We build belt-driven linear axes and want the servo motor to lie along the beam instead of standing out from it. For this we need a right-angle gearbox that bolts between the motor and the drive plate and carries the belt pulley on its shaft.

1. Volume: 1,500 a year. Factory cost aim: 400 dollars each, with bought parts and assembly.
2. Ratio exactly 10:1, axes at 90 degrees, running both ways.
3. Continuous duty: 20 Nm at the output together with 1,400 N of belt pull at the middle of the shaft end, at 3,000 rpm motor speed, for 10,000 hours. Short moves reach 5,000 rpm.
4. Motor: 60 mm square flange, 50 j6 pilot 3 mm high, four 5.5 mm holes on a 70 mm circle, and a plain 9 j6 shaft without a key, up to 30 mm long. The joint to this shaft must hold 10 Nm without slipping, because a slip loses the axis position. Fitters must be able to change the motor on site.
5. Drive plate: 50 H7 bore right through and four M5 threads on a 70 mm circle. The bolts go in from the gearbox side.
6. Pulley: 16 mm bore, hub 28 mm long, 5 mm key.
7. Space, without the motor: at most 68 mm wide, because axes stand side by side, and 160 mm long along the motor axis. From the drive plate to the lowest point of gearbox or motor flange, at most 82 mm.
8. Backlash at the output: at most 17 arcmin, which is 0.1 mm of belt travel on a 40 mm pulley.
9. Mass: at most 2.5 kg, because on some machines the axis itself is carried.
10. Dust and hose spray to IP65; body temperature from -20 to +80 °C; any mounting position; no relubrication.

The designer's answer:

**What the belt and the motor ask**

The belt pull and the torque act together, so I size the teeth, shafts and output bearings for 24 Nm and 1,650 N, about a fifth above the brief. At an efficiency of 86% the motor then gives 24 / 10 / 0.86 = 2.8 Nm. Three limits shape the layout: 68 mm of width, 82 mm of depth behind the plate, and a plain shaft that must be gripped by friction.

**Turn the corner first, then gear down**

The bevel pair can come before or after the main reduction. Placed last, it would carry the full output torque. Placed first, its gear carries only 1/5.33 of that, because a planetary stage follows. For equal tooth stress, diameter grows with the cube root of torque, so a last-stage bevel gear would be 38 x 1.75 = 66 mm across. With running clearance and a wall around it, it breaks the 68 mm limit. The bevels therefore come first: 12 and 21 teeth, module 1.75.

The planetary stage has a sun of 18 teeth, three planets of 30 and a fixed ring of 78, module 0.5, which gives 1 + 78/18 = 16:3.

**Getting the motor out of the way**

With the motor on the bevel pinion's axis, its 60 mm flange would hang 14.5 mm below the body. The depth would be 73 + 14.5 = 87.5 mm, over the limit. A spur pair of 28 and 30 teeth moves the drive by 0.5 x 58 / 2 = 14.5 mm, so the bevel shaft passes under the output stage while the motor stays level with the body. The pair also completes the ratio: 30/28 x 21/12 x 16/3 = 10 exactly.

**Gripping a plain shaft**

A separate coupling for this torque is about 40 mm long. A split collar on the input pinion, with its neck, takes 15.7 mm. The coupling would bring the gearbox from 144 to about 168 mm, so the collar wins. One M4 screw at 5 Nm pulls about 5 / (0.2 x 0.004) = 6.3 kN. It sits 9 mm from the axis, with the hinge about 11 mm out on the other side, so the grip is roughly 0.12 x 6.3 kN x 20/11 x 9 mm = 12 Nm. A plugged port in the side lets a hexagon key reach the screw.

The pinion overhangs its bearing, a double-row 3202 whose rows bear 21 mm apart. At 20 Nm output the tooth force is 353 N, and the front row takes 353 x 30.4 / 21 = 510 N.

**Carrying the belt pull**

The output shaft and planet carrier are one piece of 42CrMo4 on two taper roller bearings that bear 31 mm apart. The pull acts 29.5 mm beyond the front one, which carries 1,400 x 60.5 / 31 = 2,730 N. The rear bearing's cone sits on a fixed stub and its cup in the carrier's skirt. The sun shaft's ball bearing then fits inside the stub, overlapping the taper bearing by 6 mm of height.

A threaded retainer sets the preload. It has 0.7 mm of travel, and its 49.6 mm rim stays inside the plate's 50 mm bore.

**Teeth at this cost**

Spiral bevels and helical planets would run more quietly, but the first need special gear machines and the second a helical broach for their ring. The cost aim decides for straight teeth: external spur gears hobbed, bevels milled, all in case-hardened 16MnCr5 and superfinished. The planetary set has a pressure angle of 25 degrees, which lowers the small sun's flank stress by about 8% against 20 degrees.

The ring teeth are broached straight into the output housing, which saves a separate ring and its fit. That housing is therefore quenched and tempered 42CrMo4, and every other bore on its axis is wider than the ring's 40.25 mm root circle, so the broach passes right through. The ring's reaction goes directly into the mounting flange.

**Where weight can go**

The angle housing and motor adapter are 6061-T6, milled from solid at this volume and anodised with the fits masked. The adapter holds about 120 cm³ of metal; in steel it alone would add 0.6 kg and break the mass limit. Round inside corners and bores that step down away from the tool keep the milling simple.

The flange bolts enter from the gearbox side, so the corners under the flange are scooped out to 5 mm inside the bolt centres. An M5 head needs 4.25 mm.

**Backlash**

Play in the early stages is divided by the later ratios. The planetary meshes, at 0.02 mm each, give 0.04 / 24 rad = 5.7 arcmin. The bevels, at 0.04 mm, give 1.4 and the offset pair 2.0, so the teeth make 9.1 arcmin. One shim behind the bevel pinion and one under the bearing cartridge set the bevel mesh. Planets and offset wheel are graded by tooth thickness.

**Sealing and bought parts**

Grease suits any position better than an oil level, so each of the three gear rooms is packed a third full. FKM lip seals close both shafts, FKM O-rings squeezed 23% close both housing joints, and taper plugs close the ports. Bearings, needles, pins, washers, shims, circlips, keys, seals and screws are standard.

The motor's flange meets the adapter metal to metal, which alone would let in dust and spray. A ring of closed-cell silicone foam, punched from self-adhesive sheet, therefore lies on the floor of the motor's recess. The recess is 7 mm deep and the pilot 3 mm high, so the 6 mm ring is pressed to 7 - 3 = 4 mm, a squeeze of 33%. It is stuck to the floor and stays there when the motor is changed.

The bearing play classes matter. The sun's ball bearing is C3, because both its rings are pressed. The bevel shaft's bearings are C2H, which keeps their play small yet leaves some after pressing.

**Order of assembly**

1. Build the bevel shaft with shim, bearings, spacer, key, wheel and circlip. Press it into the angle housing and clamp its outer rings with two screws and washers.
2. Build the sun shaft into the cartridge, add the rear cone and lay it on its shim. It lifts out again until the tooth contact is right.
3. Press the needle bearing for the sun shaft's nose into the carrier. Load planets, needles and washers through the carrier's windows. Press in the pins, then the rear cup.
4. Feed the carrier into the output housing, fit the front bearing, grease the planet and bevel rooms, and lower this unit over its O-ring. Tighten four M3 screws from below.
5. Screw down the retainer to a light preload, with thread lock, and fit the key.
6. Build the adapter with seal, bearing and pinion, and fix it over its O-ring with four M4 screws. Stick the foam ring to the floor of the motor's recess.
7. Grease the input room through the top port and close the plugs.

**Check against the brief**

- Volume: met in the choice of processes, at 1,500 / 250 = 6 a working day. Cost: not costed, so parts and assembly must be priced against the 400 dollars before release; the broached ring, straight teeth and standard bearings serve it.
- Ratio and direction: met, 10:1 both ways. Axes at 90 degrees: met as drawn, to be measured on samples.
- Life: met for the bearings by calculation. The input bearing sets it: with 6.9 kN per row, (6,900 / 510)³ million turns at 3,000 rpm is about 13,700 hours. The front output bearing reaches about 20,000. Teeth: to be tested, since the sun's flanks have little reserve at 24 Nm; if they pit, the 82 - 73 = 9 mm of free depth allows wider ones. Output shaft: fatigue to be tested at the foot of its front journal, which the belt bends at every turn.
- 5,000 rpm: to be tested for heat; the input seal's lip runs at 5.2 m/s.
- Motor, plate and pulley interfaces: met, with a 50 mm recess, M5 threads on 70 mm and a 9 F7 bore ending 31 mm from the flange; a 50 h7 pilot and 5.5 mm holes on 70 mm; and a 16 js6 end, 28 mm long, with a 5 mm key. Motor change on site: met, through the side port.
- Shaft grip of 10 Nm: to be tested, estimated at 12.
- Space: met, at 60 mm wide, 144 long and 73 deep, against 68, 160 and 82. The side plug in the output housing may stand up to 0.5 mm proud.
- Backlash: met by estimate, 13.8 arcmin of the 17 allowed, with all bearing play at its widest; to be measured on each unit.
- Mass: met, 2.2 kg of 2.5.
- IP65: to be tested, with a motor fitted, since the foam ring seals against the end of its pilot. Temperature: to be tested, and 80 °C is missed by estimate in continuous duty: the loss is 20 x 31.4 x (1 / 0.86 - 1) = 102 W, and 0.04 m² of open surface at about 10 W/m²K sheds 24 W in a 20 °C room. A fan or the drive plate must take the rest; the buyer is to be asked what the plate can draw off.
- Any mounting position: met, by the grease filling. No relubrication: grease life to be tested.

I accept some weak spots. Three stages cost efficiency, down to 86%. Straight teeth are louder. The clamped motor shaft takes part of the pinion's side load, an estimated 100 to 180 N at the motor's front bearing; this stays open until the buyer names the side load that the motor allows. The gearbox does not hold a load without a motor brake. This last one I can't accept on an upright axis, where the carriage could fall on someone: the conditions of use, still to be written and then packed with each gearbox, must call for a motor with a spring-applied holding brake there, sized for the hanging load, and for the carriage to be propped before a fitter releases the brake to turn the clamp screw to its port, or loosens that screw or the motor's bolts.

design.py (build123d, millimetres) builds the pieces and their assembly, and ends with product, the parts list, where each made piece names the folder of its shop programs. Its other words: bodies: what moves as one, the first standing still; joins: how the copies of a body hold; joints: a tree, each at 0 in the pose drawn; couples: gears, screws, belts and cables; order: each copy with the way it comes from, and how far; show: about six seconds of the product at work; stands: false if it is held, hung or bolted down; mounted: what a wall, door or bench holds; planet: wheels on a carrier; yearly: how many are made in a year; spec: the ratings, loads, sizes and flows of such a product; tolerances: datums, sizes and fits that matter, by piece. Part 1 of 2:

FILE: design.py
"""Right-angle planetary servo gearhead, 60 frame, 10:1: offset pair 30:28, bevel pair 21:12, planetary stage 16:3."""

from math import acos, asin, cos, degrees, hypot, pi, radians, sin, sqrt, tan

from build123d import *


# Both mounting faces
FRAME, CORNER, EDGE = 60, 3.5, 0.4  # square section, its corner chamfers, broken edges
PILOT, BOLT_CIRCLE = 50, 70
HALF = FRAME / 2
SLIP, TIGHT = 0.01, 0.01  # clearance of a register, taken off the shaft; interference of a bearing's seat

# Bought parts. Bearings: bore, outside, width
INPUT_BEARING = (15, 35, 15.9)  # 3202: its two rows bear 21 apart and carry the overhung pinion without the motor
HEAD_BEARING, TAIL_BEARING = (12, 24, 16), (12, 24, 13)  # NKIB5901 locates, NA4901 floats; C2H, the upper half of C2, leaves play after both rings are pressed
BEVEL_JOURNAL, BEVEL_SEAT = HEAD_BEARING[0] + TIGHT, HEAD_BEARING[1] - TIGHT  # M6 in the aluminium
SUN_BEARING, NOSE_BEARING, CUP_WALL = (10, 26, 8), (6, 10, 8), 0.5  # 6000, with C3 play since both its rings are pressed, and HK0608
CUP_SEAT = NOSE_BEARING[1] - TIGHT  # N6
FRONT_BEARING, REAR_BEARING, CUP_AT = (25, 42, 12), (30, 47, 12), 3  # taper rollers 32905, 32906, which bear 31 apart; the cup begins so far above the cone
FRONT_JOURNAL, REAR_SEAT = FRONT_BEARING[0] + 2 * TIGHT, REAR_BEARING[1] - 2 * TIGHT  # the rings that turn under the side load sit tighter
PIN, NEEDLE, NEEDLE_COUNT = (6, 17.8), (1.5, 9.8), 15  # DIN 5402-3: a planet's pin and its full complement of needles
INPUT_SEAL, OUTPUT_SEAL = (20, 30, 5), (22, 32, 5)  # they are sold oversize at the rim and tight at the lip, and drawn at nominal size
WASHER, CLAMP_WASHER = (6, 12, 0.5), (4.3, 12, 1)
SHIM, CARTRIDGE_SHIM = (12, 18, 0.5), (40, 50, 0.5)  # DIN 988, packed from 0.3 to 0.7: one sets the bevel pinion, one the bevel gear
OUTPUT_KEY, WHEEL_KEY = (5, 25, 3), (2, 8, 1.2)  # DIN 6885 A: width, length, depth in the shaft
KEYWAY_TIGHT = 0.02  # P9
SHAFT_CLIPS = {8: (7.6, 1.5, 3.2, 1.2, 2, 0.8), 10: (9.6, 1.8, 3.3, 1.5, 2.4, 1), 15: (14.3, 2.2, 3.6, 1.7, 3.3, 1)}  # DIN 471: groove, back, lug, hole, gap, thickness
BORE_CLIP = (37, 3.4, 5.4, 2.5, 7, 1.5)  # DIN 472 35, likewise
SHAFT_SLOT, WHEEL_SLOT, BORE_SLOT = 1.1, 0.9, 1.6
O_RING, CORD, GLAND_W, GLAND_DEPTH = 51, 1.5, 2, 1.15  # O-rings, squeezed 23%
MOTOR_SEAL = (38, 49, 6)  # foam ring, drawn free; the motor's pilot presses it to 4
FILL_PLUG, SIDE_PLUG, PLUG_L, PLUG_PITCH = 10, 8, 8, 1  # DIN 906, fitted with sealant; their taper is drawn straight
ACCESS_DEPTH, FILL_DEPTH, LEVEL_DEPTH, LEVEL_HOLE, PORT_CHAMFER = 20.5, 12, 8.2, 3, 0.5  # tapped so deep
SCREW, SCREW_HOLE, SCREW_HEAD_HOLE, SCREW_DRILL = 4, 4.5, 7.4, 3.3  # ISO 4762 M4
HOUSING_SCREW, HOUSING_SCREW_HOLE, HOUSING_HEAD_HOLE = 3, 3.4, 6  # ISO 4762 M3, 12.9
ADAPTER_SCREW_L, HOUSING_SCREW_L, BEARING_SCREW_L = 50, 20, 10
UNDERCUT, NECK_R, NECK_FILLET = 0.5, 1.5, 0.5  # off the diameter, at ground shoulders; fillets of the clamp's neck and of the others

# Gears
MODULE, PRESSURE = 0.5, radians(20)
PLANET_PRESSURE = radians(25)  # sun, planets and ring: the steeper flanks keep the small sun from pitting
BACKLASH, OFFSET_BACKLASH, BEVEL_BACKLASH = 0.02, 0.04, 0.04  # planets and wheel are graded by tooth thickness, the bevels shimmed: 9.1 arcmin at the output
PINION_Z, WHEEL_Z = 28, 30  # the offset pair drops the drive under the output housing
SUN_Z, PLANET_Z, PLANETS = 18, 30, 3
RING_Z = SUN_Z + 2 * PLANET_Z
SHORT, SUN_ADDENDUM = 0.9, 0.95  # addendum of pinion and ring, and of the sun, in modules; pinion and sun pass through their bearings
OFFSET, ORBIT = MODULE * (PINION_Z + WHEEL_Z) / 2, MODULE * (SUN_Z + PLANET_Z) / 2
BEVEL_MODULE, BEVEL_FACE = 1.75, 6
# Teeth, addendum and added thickness in modules, outside diameter; front recess and back face from the apex
BEVEL_PINION, BEVEL_GEAR = (12, 1, 0.07, 21.8, 14.2, 19.8), (21, 0.85, -0.07, 38, 9.2, 13.5)
PITCH_CONE = hypot(BEVEL_PINION[0], BEVEL_GEAR[0])
CONE = PITCH_CONE * BEVEL_MODULE / 2  # apex to heel
TOE = 1 - BEVEL_FACE / CONE

# Motor adapter: z from the motor face, x up
ADAPTER_L, RECESS_DEPTH, MOTOR_PILOT = 48, 7, PILOT + 0.03
MOTOR_THREAD, MOTOR_THREAD_L = 5, 10
PINWHEEL, ADAPTER_SCREW_SEAT = (25.5, 16.3), 6.5
CLAMP_ROOM, CLAMP_ROOM_END, WALL_HOLE = 35, 23, 25  # the room's diameter and its far wall
INPUT_SEAL_AT, INPUT_BEARING_AT, INPUT_SEAT_END = 24.5, 30, 50.6
INPUT_CLIP_AT = INPUT_BEARING_AT + INPUT_BEARING[2]
MOUTH, ADAPTER_SPIGOT_L, ADAPTER_SPIGOT_BORE = 54, 6, 48
ADAPTER_RING_AT = ADAPTER_L + ADAPTER_SPIGOT_L / 2

# Input pinion, in the adapter's frame
MOTOR_SHAFT, MOTOR_BORE_END, BORE_LEAD = 9, 31, 0.8  # for an IEC 60072 motor shaft, 9 j6 and up to 30 long
MOTOR_BORE = MOTOR_SHAFT + 0.02  # F7
COLLAR_D, COLLAR_AT, COLLAR_END = 28, 8.5, 18.5
CLAMP_SCREW, CLAMP_PITCH, CLAMP_SCREW_L, CLAMP_HOLE = 4, 0.7, 16, 4.5  # ISO 4762 M4, 12.9, tightened to 5 Nm
CLAMP_OFFSET, CLAMP_SEAT, CLAMP_NOTCH = 9, 7.5, 5.2  # a shallow notch leaves a thick ear under the screw's head
CLAMP_AT = (COLLAR_AT + COLLAR_END) / 2
BALANCE_D, BALANCE_DEPTH, BALANCE_ANGLE = 6, 3.4, 151  # drilled in the rim, against the screw's seat and the slit: balanced to G6.3
SLIT, SLIT_END, FLEX_D, FLEX_END = 0.8, 23.3, 12.5, 24.2  # the thin neck lets the collar close
SAW, SAW_AT = 50, 8.6  # the slit crosses the whole face; behind it the saw's arc leaves the hinge, opposite the screw
LAND_LEAD, PINION_SHOULDER = 1.4, 18.4  # the seal's lead-in
PINION_JOURNAL_END, PINION_NECK, PINION_AT, PINION_END = 48, 12.5, 53.8, 61.8

# Angle housing, in the product's frame: the output axis is z
SEAM_Y, STEP_Y, STEP_Z = -66, -30.5, 30
NOOK_Y, NOOK_X, NOOK_R = -34, 26, 17.5  # the step's wall falls back at both ends, beside the flange's bolts
SLOPE = 24.5  # chamfer of the lower rear edge
FILL_AT = (-16, -54.5)
APEX_Z = HALF - OFFSET
PINION_ROOM, PINION_ROOM_END, GEAR_ROOM, GEAR_ROOM_Z = 22.2, 11.5, CARTRIDGE_SHIM[0], 21
HOUSING_SCREWS, HOUSING_SCREW_SEAT, BEARING_SCREWS = (26.2, 13), 16.5, (15.5, 18)
ADAPTER_TAP_L, HOUSING_TAP_L = 10.5, 8

# Bevel shaft and sun shaft: z from the bevels' apex
HEAD_BEARING_AT, SPACER_L = 21, 1.5  # the head bearing's inner ring is so much wider than its outer ring
SHIM_AT = HEAD_BEARING_AT - SHIM[2]
SPACER_BORE, SPACER_D, PROUD = 17, BEVEL_SEAT - 0.05, 0.05  # between the outer rings; ground so that they stand proud of the floor, and two screws clamp them
SPACER_AT = HEAD_BEARING_AT + HEAD_BEARING[2]
TAIL_BEARING_AT = SPACER_AT + SPACER_L
WHEEL_AT = TAIL_BEARING_AT + TAIL_BEARING[2]
CAVITY_Y = PROUD - WHEEL_AT
WHEEL_BORE, WHEEL_TIGHT, WHEEL_L, WHEEL_KEYWAY = 8, 0.015, 9, 1  # pressed on against the inner rings
WHEEL_KEY_AT, BEVEL_SHAFT_END = WHEEL_AT + 4.3, WHEEL_AT + WHEEL_L + 2
WHEEL_CLIP_AT = WHEEL_AT + WHEEL_L + 0.2  # the groove stays open behind the thickest shim pack
GEAR_HUB, SUN_BEARING_AT, GEAR_TURN = 14, STEP_Z - APEX_Z, 90 / BEVEL_GEAR[0]
SUN_CLIP_AT = SUN_BEARING_AT + SUN_BEARING[2]
SUN_JOURNAL_END, SUN_NECK, SUN_AT, SUN_END, NOSE_END = 24.7, 7.5, 32.3, 43.2, 52.5

# Bearing cartridge: z from the step. It centres the two housings on each other, holds the sun's bearing inside and the rear cone outside
REGISTER, RIM_BORE, RIM_TOP = 50.4, 44.6, 4.2
SPIGOT_AT, SPIGOT_BORE, CARTRIDGE_AT = -2.3, 36.5, -0.3
REAR_BEARING_AT, STUB_TOP, STUB_BORE = 2, 13.5, 22.5

# Output housing and output shaft: z from the step
FLANGE_AT, FLANGE_T, FLANGE_D, FLANGE_HOLE, PILOT_H = 35, 8, 79.5, 5.5, 5
FLANGE_TOP = FLANGE_AT + FLANGE_T
PILOT_TOP = FLANGE_TOP + PILOT_H
RELIEF_R, RELIEF_DEPTH = 25, 5  # corner scoops, measured in from the bolt circle
RELIEF_CIRCLE = BOLT_CIRCLE / 2 - RELIEF_DEPTH + RELIEF_R
LEVEL_AT = (10, 30.2)
RING_AT, RING_END, RING_ROOM, SEAT_AT = 18.2, 28.4, 41, 34.5  # all other bores are wider than the ring's roots: the broach goes right through
FRONT_BEARING_AT, FRONT_UNDERCUT = 32.5, 2.5  # the side load bends the journal's foot at every turn, so its undercut is wide and rounded
RETAINER_AT = FRONT_BEARING_AT + FRONT_BEARING[2]
THREAD, THREAD_PITCH, THREAD_RELIEF, THREAD_AT, SEAT_END = 44, 0.75, 44.4, 44.2, 42.7
SHAFT_D, SHOULDER_AT, SHAFT_END, SHAFT_FILLET, CENTRE_HOLE = 16, 51.5, 79.5, 0.6, 3  # DIN 748 shaft end
KEY_AT, KEY_TURN = 65.3, 60
SKIRT_D, SKIRT_AT, SKIRT_END = 49.6, REAR_BEARING_AT + CUP_AT, 17.5  # the carrier's skirt holds the rear cup
REAR_CUP_END, SKIRT_RECESS = REAR_BEARING_AT + REAR_BEARING[2], 42.5
CAGE_D, CAGE_END, FRONT_SHOULDER = 37.4, 31.9, 33
WINDOW_AT, WINDOW_H, WINDOW_W, WINDOW_R, WINDOW_FLOOR = 17.6, 11.2, 19.5, 3, 2.5
SUN_ROOM, SUN_ROOM_END, NOSE_BEARING_AT, NOSE_ROOM_END, NOSE_DRILL = 12, 29.2, 29.5, 39, 9
PIN_AT = FRONT_BEARING_AT - PIN[1]
PIN_HOLE, PIN_DRILL, PIN_DRILL_END = PIN[0] - 0.02, 5.8, FRONT_BEARING_AT + 1.8  # they end clear of the undercut's fillet and of both bearings' seats, open in front for a drift
PLANET_W, PLANET_BORE = 10, PIN[0] + 2 * NEEDLE[0] + 0.005  # the needles' raceway, with graded needles
PLANET_AT = WINDOW_AT + (WINDOW_H - PLANET_W) / 2

# Front retainer: z from the front bearing
RETAINER_D, RETAINER_H, RETAINER_CHAMFER, RETAINER_TRAVEL = 49.6, 6.5, 0.8, 0.7  # its rim stands clear of the pilot, so that it can preload the bearings
RETAINER_RIM_AT = PILOT_TOP + RETAINER_TRAVEL - RETAINER_AT
RETAINER_NECK, RETAINER_NECK_AT, RETAINER_LIP, OUTPUT_SEAL_AT = 42.9, RETAINER_RIM_AT - 1.2, 29, 1.35
RETAINER_RECESS, RETAINER_RECESS_DEPTH = 37.5, 0.6  # clears the bearing's cage
NOTCHES, NOTCH_W, NOTCH_AT, NOTCH_DEPTH = 3, 3.5, 23, 1.5  # for a pin spanner

UP = (Align.CENTER, Align.CENTER, Align.MIN)
POINT = 0.3  # length of a drill's point, in diameters


def turned(*corners):
    """A solid about z, from the (diameter, z) corners of its outline."""
    with BuildPart() as body:
        with BuildSketch(Plane.XZ):
            with BuildLine():
                Polyline(*[(d / 2, z) for d, z in dict.fromkeys([(0, corners[0][1]), *corners, (0, corners[-1][1])])], close=True)
            make_face()
        revolve(axis=Axis.Z)
    return body.part


def corner(part, d, z):
    """The circular edge of that diameter at that height."""
    return part.edges().filter_by(GeomType.CIRCLE).filter_by(lambda edge: abs(2 * edge.radius - d) + abs(edge.arc_center.Z - z) < 1e-4)


def ring(bore, outside, width, at=0):
    with BuildPart() as body:
        with BuildSketch(Plane.XY.offset(at)):
            Circle(outside / 2)
            Circle(bore / 2, mode=Mode.SUBTRACT)
        extrude(amount=width)
    return body.part


def drilled(d, depth):
    """A blind hole along z from 0, with the drill's point."""
    return turned((d, 0), (d, depth), (0, depth + POINT * d))


def tapped(d, pitch, length):
    return turned((d, 0), (d, length), (d - pitch, length), (d - pitch, length + 2 * pitch), (0, length + 2 * pitch + POINT * (d - pitch)))


def half_tooth(teeth, module, r, thinning, pressure=PRESSURE):
    """Half the angle that an involute tooth spans at radius r."""
    pitch_r = teeth * module / 2
    roll = acos(min(1, pitch_r * cos(pressure) / r))
    return pi / 2 / teeth - thinning / 2 / pitch_r + tan(pressure) - pressure - tan(roll) + roll


def gear(teeth, addendum=1, dedendum=1.25, thinning=BACKLASH / 2, pressure=PRESSURE):
    """A spur gear's outline, with a tooth on +x."""
    root, tip = MODULE * (teeth / 2 - dedendum), MODULE * (teeth / 2 + addendum)
    base = max(root, MODULE * teeth / 2 * cos(pressure))

    def at(k, side, r):
        angle = 2 * pi * k / teeth + side * half_tooth(teeth, MODULE, r, thinning, pressure)
        return r * cos(angle), r * sin(angle)

    with BuildSketch() as outline:
        with BuildLine():
            for k in range(teeth):
                for side in (-1, 1):
                    ThreePointArc(at(k, side, base), at(k, side, 0.6 * base + 0.4 * tip), at(k, side, tip))
                    if base > root:
                        Line(at(k, side, root), at(k, side, base))
                Line(at(k, -1, tip), at(k, 1, tip))
                Line(at(k, 1, root), at(k + 1, -1, root))
        make_face()
    return outline.sketch


def ring_gaps():
    """The room inside the ring gear, whose teeth stand on +x."""
    return gear(RING_Z, addendum=1.25, dedendum=SHORT, thinning=-BACKLASH / 2, pressure=PLANET_PRESSURE).rotate(Axis.Z, 180 / RING_Z)


def back_cone(teeth):
    """The plane square to a bevel's pitch line at the heel; x points to the tips."""
    across = teeth / PITCH_CONE
    up = sqrt(1 - across**2)
    return Plane((CONE * across, 0, CONE * up), x_dir=(up, 0, -across), z_dir=(across, 0, up))


def bevel_section(teeth, addendum, thicker, *_):
    """A bevel's tooth gap at the heel: involute flanks, and the elliptic root that an end mill leaves."""
    plane = back_cone(teeth)
    lean = plane.z_dir.Z
    pitch_r = teeth * BEVEL_MODULE / 2 / lean
    low, high = max(pitch_r * cos(PRESSURE), pitch_r - 0.66 * BEVEL_MODULE), pitch_r + 1.1 * addendum * BEVEL_MODULE
    flank = []
    for share in (0, 0.1, 0.25, 0.5, 0.75, 1):
        r = low + share * (high - low)
        angle = pi * lean / teeth - half_tooth(teeth / lean, BEVEL_MODULE, r, BEVEL_BACKLASH / 2 - thicker * BEVEL_MODULE)
        flank.append((r * cos(angle) - pitch_r, r * sin(angle)))
    with BuildSketch(plane) as section:
        with BuildLine():
            Spline(*flank)
            Spline(*[(h, -w) for h, w in flank])
            (foot, width), (top, mouth) = flank[0], flank[-1]
            knee = width * lean - 1.25 * BEVEL_MODULE
            Polyline((foot, width), (knee, width), (knee, -width), (foot, -width))
            Polyline((top, mouth), (top + BEVEL_MODULE / 2, 0), (top, -mouth))
        make_face()
        with Locations((knee, 0)):
            Ellipse(width * lean, width)
    return section.sketch.face()


def bevel_blank(teeth, addendum, _, outside, dish, back):
    """Corners of a bevel's blank, from its front recess over the toe and the trimmed tips to its back face."""
    plane = back_cone(teeth)
    tip = plane.origin + addendum * BEVEL_MODULE * plane.x_dir
    slope = plane.x_dir.X / plane.x_dir.Z
    return [(2 * (TOE * tip.X + slope * (dish - TOE * tip.Z)), dish), (2 * TOE * tip.X, TOE * tip.Z), (outside, outside / 2 * tip.Z / tip.X),
            (outside, tip.Z + (outside / 2 - tip.X) / slope), (2 * (tip.X + slope * (back - tip.Z)), back)]


def bevel(sizes, turn=0):
    section = bevel_section(*sizes)
    with BuildPart() as gap:
        loft([scale(section, by=f, about=(0, 0, 0), mode=Mode.PRIVATE) for f in (0.95 * TOE, 1.03)])
    with BuildPart() as head:
        add(turned(*bevel_blank(*sizes)))
        with PolarLocations(0, sizes[0], turn):
            add(gap.part, mode=Mode.SUBTRACT)
    return head.part


def keyway(shaft_d, key, at):
    width, length, depth = key
    with BuildPart() as slot:
        with BuildSketch(Plane((shaft_d / 2 - depth, 0, at), x_dir=(0, 0, 1), z_dir=(1, 0, 0))):
            SlotOverall(length, width - KEYWAY_TIGHT)
        extrude(amount=depth)
    return slot.part


def square():
    with BuildSketch() as section:
        Rectangle(FRAME, FRAME)
        chamfer(section.vertices(), CORNER)
    return section.sketch


def pinwheel():
    return PolarLocations(hypot(*PINWHEEL), 4, degrees(asin(PINWHEEL[1] / hypot(*PINWHEEL))), rotate=False)


def housing_screws():
    return GridLocations(2 * HOUSING_SCREWS[0], 2 * HOUSING_SCREWS[1], 2, 2)


def bearing_screws():
    """On the floor of the offset pair's cavity, looking into the housing."""
    return Locations(*[Plane((side * BEARING_SCREWS[0], CAVITY_Y, BEARING_SCREWS[1]), z_dir=(0, 1, 0)).location for side in (-1, 1)])


def step_plan():
    """What is cut from the angle housing above its step."""
    with BuildSketch() as plan:
        with Locations((0, STEP_Y)):
            Rectangle(2 * FRAME, 2 * FRAME, align=(Align.CENTER, Align.MIN))
        with Locations((0, NOOK_Y + NOOK_R)), GridLocations(2 * (NOOK_X + HALF / 4), 0, 2, 1):
            SlotCenterToCenter(HALF / 2, 2 * NOOK_R)
    return plan.sketch


MOTOR = Plane((0, SEAM_Y - ADAPTER_L, HALF), x_dir=(0, 0, 1), z_dir=(0, 1, 0)).location
BEVEL = Plane((0, 0, APEX_Z), x_dir=(0, 0, 1), z_dir=(0, -1, 0)).location
SUN, OUTPUT = Pos(0, 0, APEX_Z), Pos(0, 0, STEP_Z)
ACCESS_PORT = Plane((-CLAMP_OFFSET, HALF, CLAMP_AT), z_dir=(0, 1, 0)).location
LEVEL_PORT = Plane((HALF, *LEVEL_AT), z_dir=(1, 0, 0)).location
FILL_PORT = Pos(*FILL_AT, FRAME)
BALANCE_HOLE = Rot(0, 0, BALANCE_ANGLE) * Plane((COLLAR_D / 2, 0, CLAMP_AT), z_dir=(-1, 0, 0)).location


def port(d, depth):
    """A plug's port along -z, with its countersink, and drilled on past its thread."""
    core, end = d - PLUG_PITCH, -depth - 1.5 * PLUG_PITCH
    return turned((core, end), (core, -depth), (d, -depth), (d, -PORT_CHAMFER), (d + 2 * PORT_CHAMFER, 0))

def make_motor_adapter():
    seat, spigot, end = INPUT_BEARING[1], MOUTH - SLIP, ADAPTER_L + ADAPTER_SPIGOT_L
    with BuildPart() as adapter:
        extrude(square(), ADAPTER_L)
        chamfer(adapter.edges().group_by(Axis.Z)[0] + adapter.edges().group_by(Axis.Z)[-1], EDGE)
        add(turned((spigot, ADAPTER_L), (spigot, end - EDGE), (spigot - 2 * EDGE, end)))
        add(ring(MOUTH - 2 * GLAND_DEPTH, MOUTH, GLAND_W, ADAPTER_RING_AT - GLAND_W / 2), mode=Mode.SUBTRACT)
        add(turned((MOTOR_PILOT + 2 * EDGE, 0), (MOTOR_PILOT, EDGE), (MOTOR_PILOT, RECESS_DEPTH), (CLAMP_ROOM + 2 * EDGE, RECESS_DEPTH),
                   (CLAMP_ROOM, RECESS_DEPTH + EDGE), (CLAMP_ROOM, CLAMP_ROOM_END), (WALL_HOLE, CLAMP_ROOM_END), (WALL_HOLE, INPUT_SEAL_AT),
                   (INPUT_SEAL[1], INPUT_SEAL_AT), (INPUT_SEAL[1], INPUT_BEARING_AT - EDGE), (INPUT_SEAL[1] + 2 * EDGE, INPUT_BEARING_AT),
                   (seat, INPUT_BEARING_AT), (seat, INPUT_SEAT_END - EDGE), (seat + 2 * EDGE, INPUT_SEAT_END),
                   (ADAPTER_SPIGOT_BORE, INPUT_SEAT_END), (ADAPTER_SPIGOT_BORE, end)), mode=Mode.SUBTRACT)
        add(ring(INPUT_SEAL[1], BORE_CLIP[0], BORE_SLOT, INPUT_CLIP_AT), mode=Mode.SUBTRACT)
        with PolarLocations(BOLT_CIRCLE / 2, 4, 45):
            add(tapped(MOTOR_THREAD, 0.8, MOTOR_THREAD_L), mode=Mode.SUBTRACT)
        with pinwheel():
            Cylinder(SCREW_HOLE / 2, ADAPTER_L, align=UP, mode=Mode.SUBTRACT)
            Cylinder(SCREW_HEAD_HOLE / 2, ADAPTER_SCREW_SEAT, align=UP, mode=Mode.SUBTRACT)
        add(ACCESS_PORT * port(SIDE_PLUG, ACCESS_DEPTH), mode=Mode.SUBTRACT)
    return adapter.part

def make_angle_housing():
    seat = BEVEL_SEAT
    with BuildPart() as housing:
        with BuildSketch(Plane.XZ.offset(-SEAM_Y)):
            with Locations((0, HALF)):
                add(square())
        extrude(amount=SEAM_Y - HALF)
        with BuildSketch(Plane.XY.offset(STEP_Z)):
            add(step_plan())
        extrude(amount=FRAME, mode=Mode.SUBTRACT)
        with BuildSketch(Plane.YZ):
            Polygon((HALF - SLOPE, 0), (HALF, 0), (HALF, SLOPE), align=None)
        extrude(amount=HALF, both=True, mode=Mode.SUBTRACT)
        with PolarLocations(RELIEF_CIRCLE, 2, 45, 180):
            Cylinder(RELIEF_R, STEP_Z, align=UP, mode=Mode.SUBTRACT)
        add(turned((GEAR_ROOM, GEAR_ROOM_Z), (GEAR_ROOM, STEP_Z - EDGE), (GEAR_ROOM + 2 * EDGE, STEP_Z)), mode=Mode.SUBTRACT)
        with Locations(BEVEL):
            add(turned((PINION_ROOM, PINION_ROOM_END), (PINION_ROOM, HEAD_BEARING_AT), (seat, HEAD_BEARING_AT), (seat, -CAVITY_Y - EDGE), (seat + 2 * EDGE, -CAVITY_Y)), mode=Mode.SUBTRACT)
        with Locations(MOTOR * Pos(0, 0, ADAPTER_L)):
            add(turned((MOUTH + 2 * EDGE, 0), (MOUTH, EDGE), (MOUTH, CAVITY_Y - SEAM_Y)), mode=Mode.SUBTRACT)
            with pinwheel():
                add(tapped(SCREW, 0.7, ADAPTER_TAP_L), mode=Mode.SUBTRACT)
        with bearing_screws():
            add(tapped(SCREW, 0.7, ADAPTER_TAP_L), mode=Mode.SUBTRACT)
        with housing_screws():
            Cylinder(HOUSING_SCREW_HOLE / 2, STEP_Z, align=UP, mode=Mode.SUBTRACT)
            Cylinder(HOUSING_HEAD_HOLE / 2, HOUSING_SCREW_SEAT, align=UP, mode=Mode.SUBTRACT)
        add(FILL_PORT * port(FILL_PLUG, FILL_DEPTH), mode=Mode.SUBTRACT)
    return housing.part


def make_output_housing():
    front, tips, gland = FRONT_BEARING[1], MODULE * (RING_Z - 2 * SHORT), REGISTER + 2 * GLAND_W
    with BuildPart() as housing:
        with BuildSketch():
            Rectangle(FRAME, FRAME)
            Circle(FLANGE_D / 2, mode=Mode.INTERSECT)
        extrude(amount=FLANGE_TOP)
        with PolarLocations(RELIEF_CIRCLE, 4, 45):
            Cylinder(RELIEF_R, FLANGE_AT, align=UP, mode=Mode.SUBTRACT)
        add(turned((PILOT, FLANGE_TOP), (PILOT, PILOT_TOP - EDGE), (PILOT - 2 * EDGE, PILOT_TOP)))
        add(turned((gland, 0), (gland, GLAND_DEPTH), (REGISTER + EDGE, GLAND_DEPTH), (REGISTER, GLAND_DEPTH + EDGE), (REGISTER, RING_AT), (tips - 1, RING_AT), (tips - 1, RING_END),
                   (RING_ROOM, RING_END), (RING_ROOM, SEAT_AT), (front, SEAT_AT), (front, SEAT_END - EDGE), (front + EDGE, SEAT_END), (THREAD_RELIEF, SEAT_END), (THREAD_RELIEF, THREAD_AT),
                   (THREAD, THREAD_AT), (THREAD, PILOT_TOP)), mode=Mode.SUBTRACT)
        with BuildSketch(Plane.XY.offset(RING_AT)):
            add(ring_gaps())
        extrude(amount=RING_END - RING_AT, mode=Mode.SUBTRACT)
        with PolarLocations(BOLT_CIRCLE / 2, 4, 45):
            Cylinder(FLANGE_HOLE / 2, FLANGE_TOP, align=UP, mode=Mode.SUBTRACT)
        with housing_screws():
            add(tapped(HOUSING_SCREW, 0.5, HOUSING_TAP_L), mode=Mode.SUBTRACT)
        add(LEVEL_PORT * port(SIDE_PLUG, LEVEL_DEPTH), mode=Mode.SUBTRACT)
        add(LEVEL_PORT * turned((LEVEL_HOLE, -HALF / 2), (LEVEL_HOLE, 0)), mode=Mode.SUBTRACT)
    return housing.part


def make_bearing_cartridge():
    spigot, flange, stub, seat, lead = GEAR_ROOM - SLIP, REGISTER - SLIP, REAR_BEARING[0] - SLIP, SUN_BEARING[1] - TIGHT, EDGE / 2
    with BuildPart() as cartridge:
        add(turned((spigot - 2 * lead, SPIGOT_AT), (spigot, SPIGOT_AT + lead), (spigot, CARTRIDGE_SHIM[2]), (flange, CARTRIDGE_SHIM[2]), (flange, RIM_TOP - EDGE), (flange - EDGE, RIM_TOP),
                   (RIM_BORE, RIM_TOP), (RIM_BORE, REAR_BEARING_AT), (stub, REAR_BEARING_AT), (stub, STUB_TOP - 2 * EDGE), (stub - 2 * EDGE, STUB_TOP)))
        add(ring(stub - UNDERCUT, stub, RIM_TOP - REAR_BEARING_AT, REAR_BEARING_AT), mode=Mode.SUBTRACT)
        add(turned((SPIGOT_BORE, SPIGOT_AT), (SPIGOT_BORE, CARTRIDGE_AT), (seat + 2 * lead, CARTRIDGE_AT), (seat, CARTRIDGE_AT + lead), (seat, SUN_BEARING[2]),
                   (STUB_BORE, SUN_BEARING[2]), (STUB_BORE, STUB_TOP)), mode=Mode.SUBTRACT)
    return cartridge.part


def make_front_retainer():
    seal = OUTPUT_SEAL[1]
    with BuildPart() as retainer:
        add(turned((RETAINER_NECK, 0), (THREAD, (THREAD - RETAINER_NECK) / 2), (THREAD, RETAINER_NECK_AT), (RETAINER_NECK, RETAINER_NECK_AT), (RETAINER_NECK, RETAINER_RIM_AT),
                   (RETAINER_D, RETAINER_RIM_AT), (RETAINER_D, RETAINER_H - RETAINER_CHAMFER), (RETAINER_D - 2 * RETAINER_CHAMFER, RETAINER_H)))
        add(turned((RETAINER_RECESS, 0), (RETAINER_RECESS, RETAINER_RECESS_DEPTH), (RETAINER_LIP, RETAINER_RECESS_DEPTH), (RETAINER_LIP, OUTPUT_SEAL_AT),
                   (seal, OUTPUT_SEAL_AT), (seal, RETAINER_H - EDGE), (seal + 2 * EDGE, RETAINER_H)), mode=Mode.SUBTRACT)
        with BuildSketch(Plane.XY.offset(RETAINER_H)):
            with PolarLocations(NOTCH_AT + NOTCH_W, NOTCHES):
                SlotCenterToCenter(2 * NOTCH_W, NOTCH_W)
        extrude(amount=-NOTCH_DEPTH, mode=Mode.SUBTRACT)
    return retainer.part


def make_output_shaft():
    rear, front, land, foot = REAR_SEAT, FRONT_JOURNAL, OUTPUT_SEAL[0], FRONT_JOURNAL - UNDERCUT
    with BuildPart() as shaft:
        add(turned((SKIRT_D, SKIRT_AT), (SKIRT_D, SKIRT_END), (CAGE_D, SKIRT_END), (CAGE_D, CAGE_END), (FRONT_SHOULDER, CAGE_END), (FRONT_SHOULDER, FRONT_BEARING_AT),
                   (foot, FRONT_BEARING_AT), (foot, FRONT_BEARING_AT + FRONT_UNDERCUT - UNDERCUT), (front, FRONT_BEARING_AT + FRONT_UNDERCUT),
                   (front, RETAINER_AT - EDGE), (front - 2 * EDGE, RETAINER_AT), (land, RETAINER_AT), (land, SHOULDER_AT - 2 * EDGE), (land - 2 * EDGE, SHOULDER_AT),
                   (SHAFT_D, SHOULDER_AT), (SHAFT_D, SHAFT_END - 2 * EDGE), (SHAFT_D - 4 * EDGE, SHAFT_END)))
        fillet(corner(shaft, SHAFT_D, SHOULDER_AT), SHAFT_FILLET)
        fillet(corner(shaft, foot, FRONT_BEARING_AT), NECK_FILLET)
        add(turned((rear + EDGE, SKIRT_AT), (rear, SKIRT_AT + EDGE), (rear, REAR_CUP_END), (SKIRT_RECESS, REAR_CUP_END), (SKIRT_RECESS, PIN_AT), (SUN_ROOM, PIN_AT),
                   (SUN_ROOM, SUN_ROOM_END), (CUP_SEAT, SUN_ROOM_END), (CUP_SEAT, NOSE_ROOM_END), (NOSE_DRILL, NOSE_ROOM_END), (0, NOSE_ROOM_END + POINT * NOSE_DRILL)), mode=Mode.SUBTRACT)
        add(turned((0, SHAFT_END - CENTRE_HOLE * sin(pi / 3)), (CENTRE_HOLE, SHAFT_END)), mode=Mode.SUBTRACT)
        with BuildPart(mode=Mode.PRIVATE) as window:
            with BuildSketch(Plane.YZ.offset(WINDOW_FLOOR)):
                with Locations((0, WINDOW_AT + WINDOW_H / 2)):
                    RectangleRounded(WINDOW_W, WINDOW_H, WINDOW_R)
            extrude(amount=CAGE_D / 2)
        with PolarLocations(0, PLANETS):
            add(window.part, mode=Mode.SUBTRACT)
        with PolarLocations(ORBIT, PLANETS):
            add(turned((PIN_HOLE, PIN_AT), (PIN_HOLE, FRONT_BEARING_AT), (PIN_DRILL, FRONT_BEARING_AT), (PIN_DRILL, PIN_DRILL_END)), mode=Mode.SUBTRACT)
        add(keyway(SHAFT_D, OUTPUT_KEY, KEY_AT), mode=Mode.SUBTRACT)
    return shaft.part


def make_planet():
    with BuildPart() as planet:
        extrude(gear(PLANET_Z, pressure=PLANET_PRESSURE), PLANET_W)
        Cylinder(PLANET_BORE / 2, PLANET_W, align=UP, mode=Mode.SUBTRACT)
        chamfer(corner(planet, PLANET_BORE, 0) + corner(planet, PLANET_BORE, PLANET_W), EDGE / 2)
    return planet.part


def make_sun_shaft():
    journal, nose = SUN_BEARING[0] + TIGHT, NOSE_BEARING[0]
    with BuildPart() as shaft:
        add(bevel(BEVEL_GEAR, GEAR_TURN))
        add(turned((GEAR_HUB, BEVEL_GEAR[5]), (GEAR_HUB, SUN_BEARING_AT), (journal, SUN_BEARING_AT), (journal, SUN_JOURNAL_END - EDGE), (journal - 2 * EDGE, SUN_JOURNAL_END),
                   (SUN_NECK, SUN_JOURNAL_END), (SUN_NECK, SUN_END), (nose, SUN_END), (nose, NOSE_END - 2 * EDGE), (nose - 2 * EDGE, NOSE_END)))
        fillet(corner(shaft, SUN_NECK, SUN_JOURNAL_END), NECK_FILLET)
        add(ring(journal - UNDERCUT, journal, SHAFT_SLOT, SUN_BEARING_AT), mode=Mode.SUBTRACT)
        add(ring(SHAFT_CLIPS[SUN_BEARING[0]][0], journal, SHAFT_SLOT, SUN_CLIP_AT), mode=Mode.SUBTRACT)
        with BuildSketch(Plane.XY.offset(SUN_AT)):
            add(gear(SUN_Z, SUN_ADDENDUM, pressure=PLANET_PRESSURE))
        extrude(amount=SUN_END - SUN_AT)
    return shaft.part


def make_bevel_shaft():
    journal, seat, step = BEVEL_JOURNAL, WHEEL_BORE + WHEEL_TIGHT, WHEEL_AT - EDGE
    hub, back = bevel_blank(*BEVEL_PINION)[-1]
    with BuildPart() as shaft:
        add(bevel(BEVEL_PINION))
        add(turned((hub, back), (hub, SHIM_AT), (journal, SHIM_AT), (journal, step - EDGE), (journal - 2 * EDGE, step),
                   (seat, step), (seat, BEVEL_SHAFT_END - EDGE), (seat - 2 * EDGE, BEVEL_SHAFT_END)))
        fillet(corner(shaft, seat, step), NECK_FILLET)
        add(ring(journal - UNDERCUT, journal, SHAFT_SLOT, SHIM_AT), mode=Mode.SUBTRACT)
        add(ring(SHAFT_CLIPS[WHEEL_BORE][0], seat, WHEEL_SLOT, WHEEL_CLIP_AT), mode=Mode.SUBTRACT)
        add(keyway(seat, WHEEL_KEY, WHEEL_KEY_AT), mode=Mode.SUBTRACT)
    return shaft.part


def make_offset_wheel():
    with BuildPart() as wheel:
        extrude(gear(WHEEL_Z, thinning=OFFSET_BACKLASH / 2), WHEEL_L)
        add(turned((WHEEL_BORE + 2 * EDGE, 0), (WHEEL_BORE, EDGE), (WHEEL_BORE, WHEEL_L)), mode=Mode.SUBTRACT)
        Box(WHEEL_BORE / 2 + WHEEL_KEYWAY, WHEEL_KEY[0], WHEEL_L, align=(Align.MIN, Align.CENTER, Align.MIN), mode=Mode.SUBTRACT)
    return wheel.part


def make_spacer_ring():
    return ring(SPACER_BORE, SPACER_D, SPACER_L)

def make_input_pinion():
    land, journal = INPUT_SEAL[0], INPUT_BEARING[0] + TIGHT
    with BuildPart() as pinion:
        add(turned((COLLAR_D - 2 * EDGE, COLLAR_AT), (COLLAR_D, COLLAR_AT + EDGE), (COLLAR_D, COLLAR_END), (FLEX_D, COLLAR_END), (FLEX_D, FLEX_END), (land, FLEX_END),
                   (land, INPUT_BEARING_AT - LAND_LEAD), (PINION_SHOULDER, INPUT_BEARING_AT), (journal, INPUT_BEARING_AT), (journal, PINION_JOURNAL_END - EDGE / 2),
                   (journal - EDGE, PINION_JOURNAL_END), (PINION_NECK, PINION_JOURNAL_END), (PINION_NECK, PINION_END)))
        fillet(corner(pinion, FLEX_D, COLLAR_END) + corner(pinion, FLEX_D, FLEX_END), NECK_R)
        fillet(corner(pinion, PINION_NECK, PINION_JOURNAL_END), NECK_FILLET)
        add(ring(journal - UNDERCUT, journal, SHAFT_SLOT, INPUT_BEARING_AT), mode=Mode.SUBTRACT)
        add(ring(SHAFT_CLIPS[INPUT_BEARING[0]][0], journal, SHAFT_SLOT, INPUT_CLIP_AT), mode=Mode.SUBTRACT)
        with BuildSketch(Plane.XY.offset(PINION_AT)):
            add(gear(PINION_Z, SHORT, thinning=OFFSET_BACKLASH / 2), rotation=180 / PINION_Z)
        extrude(amount=PINION_END - PINION_AT)
        add(drilled(MOTOR_BORE, MOTOR_BORE_END), mode=Mode.SUBTRACT)
        add(turned((MOTOR_BORE + 2 * BORE_LEAD, COLLAR_AT), (MOTOR_BORE, COLLAR_AT + BORE_LEAD)), mode=Mode.SUBTRACT)
        add(BALANCE_HOLE * drilled(BALANCE_D, BALANCE_DEPTH), mode=Mode.SUBTRACT)
        with BuildSketch(Plane.XZ):
            with Locations((SAW_AT + SAW / 2, SLIT_END - SAW / 2)):
                SlotCenterToCenter(SAW, SAW)
        extrude(amount=SLIT / 2, both=True, mode=Mode.SUBTRACT)
        with Locations((CLAMP_NOTCH, -CLAMP_SEAT, COLLAR_AT)):  # the screw head's seat
            Box(COLLAR_D, COLLAR_D, COLLAR_END + NECK_R - COLLAR_AT, align=(Align.MIN, Align.MAX, Align.MIN), mode=Mode.SUBTRACT)
        with BuildSketch(Plane.XZ):
            with Locations((CLAMP_OFFSET, CLAMP_AT)):
                Circle(CLAMP_HOLE / 2)
        extrude(amount=COLLAR_D, mode=Mode.SUBTRACT)
        with BuildSketch(Plane.XZ):
            with Locations((CLAMP_OFFSET, CLAMP_AT)):
                Circle(CLAMP_SCREW / 2)
        extrude(amount=-COLLAR_D, mode=Mode.SUBTRACT)
    return pinion.part


# Bought parts

def make_inner_ring(bore, outside, width):
    with BuildPart() as inner:
        add(ring(bore, bore + 0.35 * (outside - bore), width))
    return inner.part


def make_outer_ring(bore, outside, width):
    """With the balls or needles and their cage, which stand back from the faces."""
    with BuildPart() as outer:
        add(ring(bore + 0.7 * (outside - bore), outside, width))
        chamfer(outer.edges().filter_by(GeomType.CIRCLE).group_by(SortBy.RADIUS)[-1], 0.3)
        add(ring(bore + 0.36 * (outside - bore), outside - 1, width - 0.6, 0.3))
    return outer.part


def make_cone(bore, outside, width):
    """A taper roller bearing's inner ring with its rollers and cage; its back lies on z = 0."""
    with BuildPart() as cone:
        add(turned((bore + 7.5, 0), (bore + 7.5, 1), (outside - 3.4, 1), (outside - 3.4, CUP_AT), (outside - 2.25, CUP_AT), (outside - 5.65, width - 1),
                   (bore + 4.5, width - 1), (bore + 4.5, width)))
        Cylinder(bore / 2, width, align=UP, mode=Mode.SUBTRACT)
        chamfer(corner(cone, bore, 0), 0.3)
    return cone.part

def make_cup(bore, outside, width):
    with BuildPart() as cup:
        add(turned((outside, CUP_AT), (outside, width - 0.3), (outside - 0.6, width)))
        add(turned((outside - 2.2, CUP_AT), (outside - 6, width)), mode=Mode.SUBTRACT)
    return cup.part


def make_needle_cup():
    bore, outside, width = NOSE_BEARING
    with BuildPart() as cup:
        Cylinder(outside / 2, width)
        fillet(cup.edges().filter_by(GeomType.CIRCLE), 0.8 * CUP_WALL)
        Cylinder(outside / 2 - CUP_WALL, width - 2 * CUP_WALL, mode=Mode.SUBTRACT)
        Cylinder(bore / 2 + 0.2 * NEEDLE[0], width, mode=Mode.SUBTRACT)
    return cup.part.translate((0, 0, width / 2))


def make_needles():
    d = NEEDLE[0]
    middle, room = (NOSE_BEARING[0] + d) / 2, NOSE_BEARING[2] - 2 * CUP_WALL
    with BuildPart() as needles:
        Cylinder(middle + 0.25 * d, room - 0.2)
        Cylinder(middle - 0.2 * d, room, mode=Mode.SUBTRACT)
        with PolarLocations(middle, 12):
            Cylinder(d / 2 - 0.01, room - 0.4 * d - 0.6)
    return needles.part.translate((0, 0, NOSE_BEARING[2] / 2))


def make_planet_needles():
    d, length = NEEDLE
    with BuildPart() as needles:
        with PolarLocations((PIN[0] + PLANET_BORE) / 4, NEEDLE_COUNT):
            Cylinder(d / 2, length)
    return needles.part.translate((0, 0, PLANET_W / 2))


def make_planet_pin():
    d, length = PIN
    return turned((d - 0.6, 0), (d, 0.3), (d, length - 0.3), (d - 0.6, length))


def make_seal(shaft, outside, width):
    """The air side lies on z = 0."""
    r, h = shaft / 2, (outside - shaft) / 2
    case = [(0.93, 0), (1, 0.1), (1, 0.9), (0.93, 1), (0.76, 1), (0.72, 0.95), (0.72, 0.28)]
    lip = [(0.3, 0.28), (0.25, 0.42), (0.3, 0.56), (0.41, 0.62), (0.41, 0.72), (0.3, 0.95), (0.23, 0.95), (0, 0.72), (0.205, 0.28), (0, 0.1), (0, 0.04), (0.22, 0)]
    with BuildPart() as seal:
        with BuildSketch(Plane.XZ):
            with BuildLine():
                Polyline(*[(r + a * h, b * width) for a, b in case], *[(r + a * width, b * width) for a, b in lip], close=True)
            make_face()
        revolve(axis=Axis.Z)
    return seal.part


def make_o_ring(bore):
    return Torus((bore + CORD) / 2, CORD / 2)


def make_shaft_circlip(shaft):
    groove, back, lug, hole, gap, thickness = SHAFT_CLIPS[shaft]
    r, across = groove / 2, gap / 2 + hole
    with BuildPart() as clip:
        with BuildSketch():
            with Locations((0, 0.2 * back)):
                Circle(r + 0.8 * back)
            Rectangle(gap + 4 * hole, r + lug, align=(Align.CENTER, Align.MAX))
            Circle(r + lug, mode=Mode.INTERSECT)
            Circle(r, mode=Mode.SUBTRACT)
            Rectangle(gap, groove + lug, align=(Align.CENTER, Align.MAX), mode=Mode.SUBTRACT)
            with Locations(*[(side * across, -sqrt((r + lug - hole) ** 2 - across**2)) for side in (-1, 1)]):
                Circle(hole / 2, mode=Mode.SUBTRACT)
        extrude(amount=thickness)
    return clip.part


def make_bore_circlip():
    groove, back, lug, hole, gap, thickness = BORE_CLIP
    r = groove / 2
    turn = degrees(asin((gap / 2 + hole) / (r - lug + hole)))
    with BuildPart() as clip:
        with BuildSketch():
            Circle(r)
            with Locations((0, -0.2 * back)):
                Circle(r - 0.8 * back, mode=Mode.SUBTRACT)
            with PolarLocations(r - lug + hole, 2, -90 - turn, 4 * turn):
                Circle(0.95 * hole)
                Circle(hole / 2, mode=Mode.SUBTRACT)
            Circle(r, mode=Mode.INTERSECT)
            Rectangle(gap, groove, align=(Align.CENTER, Align.MAX), mode=Mode.SUBTRACT)
        extrude(amount=thickness)
    return clip.part


def make_key(width, length, _):
    with BuildPart() as key:
        with BuildSketch():
            SlotOverall(length, width)
        extrude(amount=width)
        chamfer(key.edges().group_by(Axis.Z)[0] + key.edges().group_by(Axis.Z)[-1], 0.06 * width)
    return key.part


def make_plug(d):
    with BuildPart() as plug:
        with Locations((0, 0, -PLUG_L / 2)):
            Cylinder(d / 2, PLUG_L)
        chamfer(plug.edges().filter_by(GeomType.CIRCLE), 0.6 * PLUG_PITCH)
        with BuildSketch():
            RegularPolygon(d / 4, 6, major_radius=False)
        extrude(amount=-PLUG_L / 2, mode=Mode.SUBTRACT)
    return plug.part


def make_cap_screw(d, length):
    head = 1.5 * d + 1
    with BuildPart() as screw:
        add(turned((0.76 * d, -length), (d, 0.12 * d - length), (d, 0), (head, 0), (head, 0.9 * d), (0.9 * head, d)))
        with BuildSketch(Plane.XY.offset(d)):
            RegularPolygon(max(d - 1, 2.5) / 2, 6, major_radius=False)
        extrude(amount=-0.55 * d, mode=Mode.SUBTRACT)
    return screw.part


def along(frame, z):
    return frame * Pos(0, 0, z)


def key_place(frame, shaft_d, key, at):
    return frame * Plane((shaft_d / 2 - key[2], 0, at), x_dir=(0, 0, 1), z_dir=(1, 0, 0)).location


FLIP = Rot(180, 0, 0)
CARRIER = OUTPUT * Rot(0, 0, KEY_TURN)
RETAINER = along(OUTPUT, RETAINER_AT)
PINS = [CARRIER * Rot(0, 0, 360 / PLANETS * k) * Pos(ORBIT, 0, 0) for k in range(PLANETS)]

if __name__ == "__main__":
    planet, needles, pin, washer = make_planet(), make_planet_needles(), make_planet_pin(), ring(WASHER[0] + 0.06, *WASHER[1:])
    adapter_screw, housing_screw, side_plug = make_cap_screw(SCREW, ADAPTER_SCREW_L), make_cap_screw(HOUSING_SCREW, HOUSING_SCREW_L), make_plug(SIDE_PLUG)
    bearing_screw, clamp_washer = make_cap_screw(SCREW, BEARING_SCREW_L), ring(*CLAMP_WASHER)
    clamps = [along(place, -PROUD - CLAMP_WASHER[2]) for place in bearing_screws().locations]
    assembly = Compound(children=[
        Location() * make_angle_housing(),  # Angle housing-1
        MOTOR * make_motor_adapter(),  # Motor adapter-1
        OUTPUT * make_output_housing(),  # Output housing-1
        OUTPUT * make_bearing_cartridge(),  # Bearing cartridge-1
        RETAINER * make_front_retainer(),  # Front retainer-1
        MOTOR * make_input_pinion(),  # Input pinion-1
        BEVEL * make_bevel_shaft(),  # Bevel shaft-1
        along(BEVEL, WHEEL_AT) * make_offset_wheel(),  # Offset wheel-1
        along(BEVEL, SPACER_AT) * make_spacer_ring(),  # Spacer ring-1
        SUN * make_sun_shaft(),  # Sun shaft-1
        CARRIER * make_output_shaft(),  # Output shaft-1
        *[along(place, PLANET_AT) * Rot(0, 0, 180 / PLANET_Z) * planet for place in PINS],  # Planet
        *[along(place, PLANET_AT) * needles for place in PINS],  # Planet needles
        *[along(place, PIN_AT) * pin for place in PINS],  # Planet pin
        *[along(place, z) * washer for place in PINS for z in (WINDOW_AT, WINDOW_AT + WINDOW_H - WASHER[2])],  # Thrust washer
        along(CARRIER, NOSE_BEARING_AT) * make_needle_cup(),  # Needle bearing cup-1
        along(CARRIER, NOSE_BEARING_AT) * make_needles(),  # Needle bearing needles-1
        along(BEVEL, HEAD_BEARING_AT) * make_inner_ring(*HEAD_BEARING[:2], HEAD_BEARING[2] + SPACER_L),  # Head bearing inner ring-1
        along(BEVEL, HEAD_BEARING_AT) * make_outer_ring(*HEAD_BEARING),  # Head bearing outer ring-1
        along(BEVEL, TAIL_BEARING_AT) * make_inner_ring(*TAIL_BEARING),  # Tail bearing inner ring-1
        along(BEVEL, TAIL_BEARING_AT) * make_outer_ring(*TAIL_BEARING),  # Tail bearing outer ring-1
        along(SUN, SUN_BEARING_AT) * make_inner_ring(*SUN_BEARING),  # Sun bearing inner ring-1
        along(SUN, SUN_BEARING_AT) * make_outer_ring(*SUN_BEARING),  # Sun bearing outer ring-1
        along(MOTOR, INPUT_BEARING_AT) * make_inner_ring(*INPUT_BEARING),  # Input bearing inner ring-1
        along(MOTOR, INPUT_BEARING_AT) * make_outer_ring(*INPUT_BEARING),  # Input bearing outer ring-1
        along(OUTPUT, FRONT_BEARING_AT) * make_cone(*FRONT_BEARING),  # Front bearing inner ring-1
        along(OUTPUT, FRONT_BEARING_AT) * make_cup(*FRONT_BEARING),  # Front bearing outer ring-1
        along(OUTPUT, REAR_BEARING_AT) * make_cone(*REAR_BEARING),  # Rear bearing inner ring-1
        along(OUTPUT, REAR_BEARING_AT) * make_cup(*REAR_BEARING),  # Rear bearing outer ring-1
        along(BEVEL, SHIM_AT) * ring(SHIM[0] + 0.06, *SHIM[1:]),  # Shim-1
        OUTPUT * ring(CARTRIDGE_SHIM[0] + 0.1, *CARTRIDGE_SHIM[1:]),  # Cartridge shim-1
        *[place * clamp_washer for place in clamps],  # Clamp washer
        *[place * FLIP * bearing_screw for place in clamps],  # Bearing screw, thread lock
        along(MOTOR, INPUT_CLIP_AT) * make_bore_circlip(),  # Input bore circlip-1
        along(MOTOR, INPUT_CLIP_AT) * make_shaft_circlip(INPUT_BEARING[0]),  # Pinion circlip-1
        along(BEVEL, WHEEL_CLIP_AT) * make_shaft_circlip(WHEEL_BORE),  # Wheel circlip-1
        along(SUN, SUN_CLIP_AT) * make_shaft_circlip(SUN_BEARING[0]),  # Sun snap ring-1
        key_place(BEVEL, WHEEL_BORE + WHEEL_TIGHT, WHEEL_KEY, WHEEL_KEY_AT) * make_key(*WHEEL_KEY),  # Wheel key-1
        key_place(CARRIER, SHAFT_D, OUTPUT_KEY, KEY_AT) * make_key(*OUTPUT_KEY),  # Output key-1
        along(MOTOR, INPUT_SEAL_AT) * make_seal(*INPUT_SEAL),  # Input seal-1
        along(RETAINER, OUTPUT_SEAL_AT + OUTPUT_SEAL[2]) * FLIP * make_seal(*OUTPUT_SEAL),  # Output seal-1
        along(MOTOR, ADAPTER_RING_AT) * make_o_ring(O_RING),  # Adapter O-ring-1
        along(OUTPUT, GLAND_DEPTH / 2) * make_o_ring(O_RING),  # Housing O-ring-1
        along(MOTOR, RECESS_DEPTH - MOTOR_SEAL[2]) * ring(*MOTOR_SEAL),  # Motor seal-1
        *[along(MOTOR * place, ADAPTER_SCREW_SEAT) * FLIP * adapter_screw for place in pinwheel().locations],  # Adapter screw, thread lock
        *[along(place, HOUSING_SCREW_SEAT) * FLIP * housing_screw for place in housing_screws().locations],  # Housing screw, thread lock
        MOTOR * Pos(CLAMP_OFFSET, -CLAMP_SEAT, CLAMP_AT) * Rot(90, 0, 0) * make_cap_screw(CLAMP_SCREW, CLAMP_SCREW_L),  # Clamp screw, thread lock-1
        FILL_PORT * make_plug(FILL_PLUG),  # Fill plug-1
        MOTOR * ACCESS_PORT * side_plug,  # Side plug-1
        OUTPUT * LEVEL_PORT * side_plug,  # Side plug-2
    ])


def copies(piece, count):
    return [f"{piece}-{k + 1}" for k in range(count)]


def made(name, material, finish, **more):
    return {name: {"folder": name.lower().replace(" ", "_"), "material": material, "finish": finish, **more}}


def bought(name, sold_as, material, finish, **more):
    return {name: {"bought": sold_as, "material": material, "finish": finish, **more}}


def bearing(name, sold_as):
    return {f"{name} {part} ring": {"bought": sold_as, "material": "bearing steel", "finish": "ground steel"} for part in ("inner", "outer")}


def plug_thread(d):
    return [{"male": True, "d": d, "pitch": PLUG_PITCH, "taper": "1:16", "from": [0, 0, 0], "to": [0, 0, -PLUG_L]}]


def put(names, way=None, travel=None):
    step = {"put": [names] if isinstance(names, str) else names}
    return {**step, "from": way, "travel": travel} if way else step


def rings(name):
    return [f"{name} inner ring-1", f"{name} outer ring-1"]


def outward(k):
    return [cos(radians(KEY_TURN + 360 / PLANETS * k)), sin(radians(KEY_TURN + 360 / PLANETS * k)), 0]


ALUMINIUM, GEAR_STEEL, SHAFT_STEEL = "aluminium 6061-T6", "case-hardening steel 16MnCr5", "alloy steel 42CrMo4"
ABOVE, BELOW, FRONT, BEHIND, RIGHT, LEFT = [0, 0, 1], [0, 0, -1], [0, -1, 0], [0, 1, 0], [1, 0, 0], [-1, 0, 0]
CARRIER_RATIO, BEVEL_RATIO = SUN_Z / (SUN_Z + RING_Z), BEVEL_PINION[0] / BEVEL_GEAR[0]
RATIO = WHEEL_Z / PINION_Z / BEVEL_RATIO / CARRIER_RATIO
TORQUE, SIDE_LOAD = 24, 1650
EFFICIENCY = 0.86  # the three stages at their worst friction, with the drag of bearings, seals and grease
NOSE_NEEDLES = ["Needle bearing cup-1", "Needle bearing needles-1"]

product = {
    "name": "Right-angle planetary servo gearhead",
    "yearly": 1500,
    "pieces": {
        **made("Angle housing", ALUMINIUM, "#92929c anodised aluminium"),
        **made("Motor adapter", ALUMINIUM, "#92929c anodised aluminium"),
        **made("Output housing", SHAFT_STEEL, "bright steel", threads=[{"male": False, "d": THREAD, "pitch": THREAD_PITCH, "from": [0, 0, THREAD_AT], "to": [0, 0, PILOT_TOP]}]),
        **made("Front retainer", "steel C45", "#787a86 blued steel", threads=[{"male": True, "d": THREAD, "pitch": THREAD_PITCH, "from": [0, 0, 0], "to": [0, 0, RETAINER_NECK_AT]}]),
        **made("Bearing cartridge", SHAFT_STEEL, "steel"),
        **made("Input pinion", GEAR_STEEL, "steel"),
        **made("Bevel shaft", GEAR_STEEL, "steel"),
        **made("Offset wheel", GEAR_STEEL, "steel"),
        **made("Spacer ring", "free-cutting steel 11SMnPb30", "steel"),
        **made("Sun shaft", GEAR_STEEL, "steel"),
        **made("Output shaft", SHAFT_STEEL, "ground steel"),
        **made("Planet", GEAR_STEEL, "steel"),
        **bought("Planet pin", "hardened and ground pin 6 x 17.8, bearing roller DIN 5402-3 G2", "bearing steel 100Cr6, 60 HRC", "ground steel"),
        **bought("Planet needles", "needle bearing, full complement: 15 needle rollers 1.5 x 9.8 DIN 5402-3 G2, C 5.9 kN", "bearing steel 100Cr6", "ground steel"),
        **bought("Thrust washer", "hardened thrust washer 6 x 12 x 0.5", "spring steel", "steel"),
        **bought("Needle bearing cup", "drawn cup needle bearing HK0608, 6 x 10 x 8", "case-hardened sheet steel", "bright steel"),
        **bought("Needle bearing needles", "drawn cup needle bearing HK0608, 6 x 10 x 8", "bearing steel 100Cr6 needles in a steel cage", "bright steel"),

        **bearing("Head bearing", "needle roller and angular contact ball bearing NKIB5901 C2H (radial play 0.012 to 0.025), 12 x 24 x 16, inner ring 17.5, C 7.6 kN"),
        **bearing("Tail bearing", "needle roller bearing NA4901 C2H (radial play 0.012 to 0.025) with inner ring, 12 x 24 x 13, C 9.4 kN"),
        **bearing("Sun bearing", "deep groove ball bearing 6000 C3 (radial play 0.008 to 0.023), 10 x 26 x 8, C 4.75 kN"),
        **bearing("Input bearing", "double row angular contact ball bearing 3202 C2, 15 x 35 x 15.9, C 11.2 kN"),
        **bearing("Front bearing", "taper roller bearing 32905, 25 x 42 x 12, C 16 kN"),
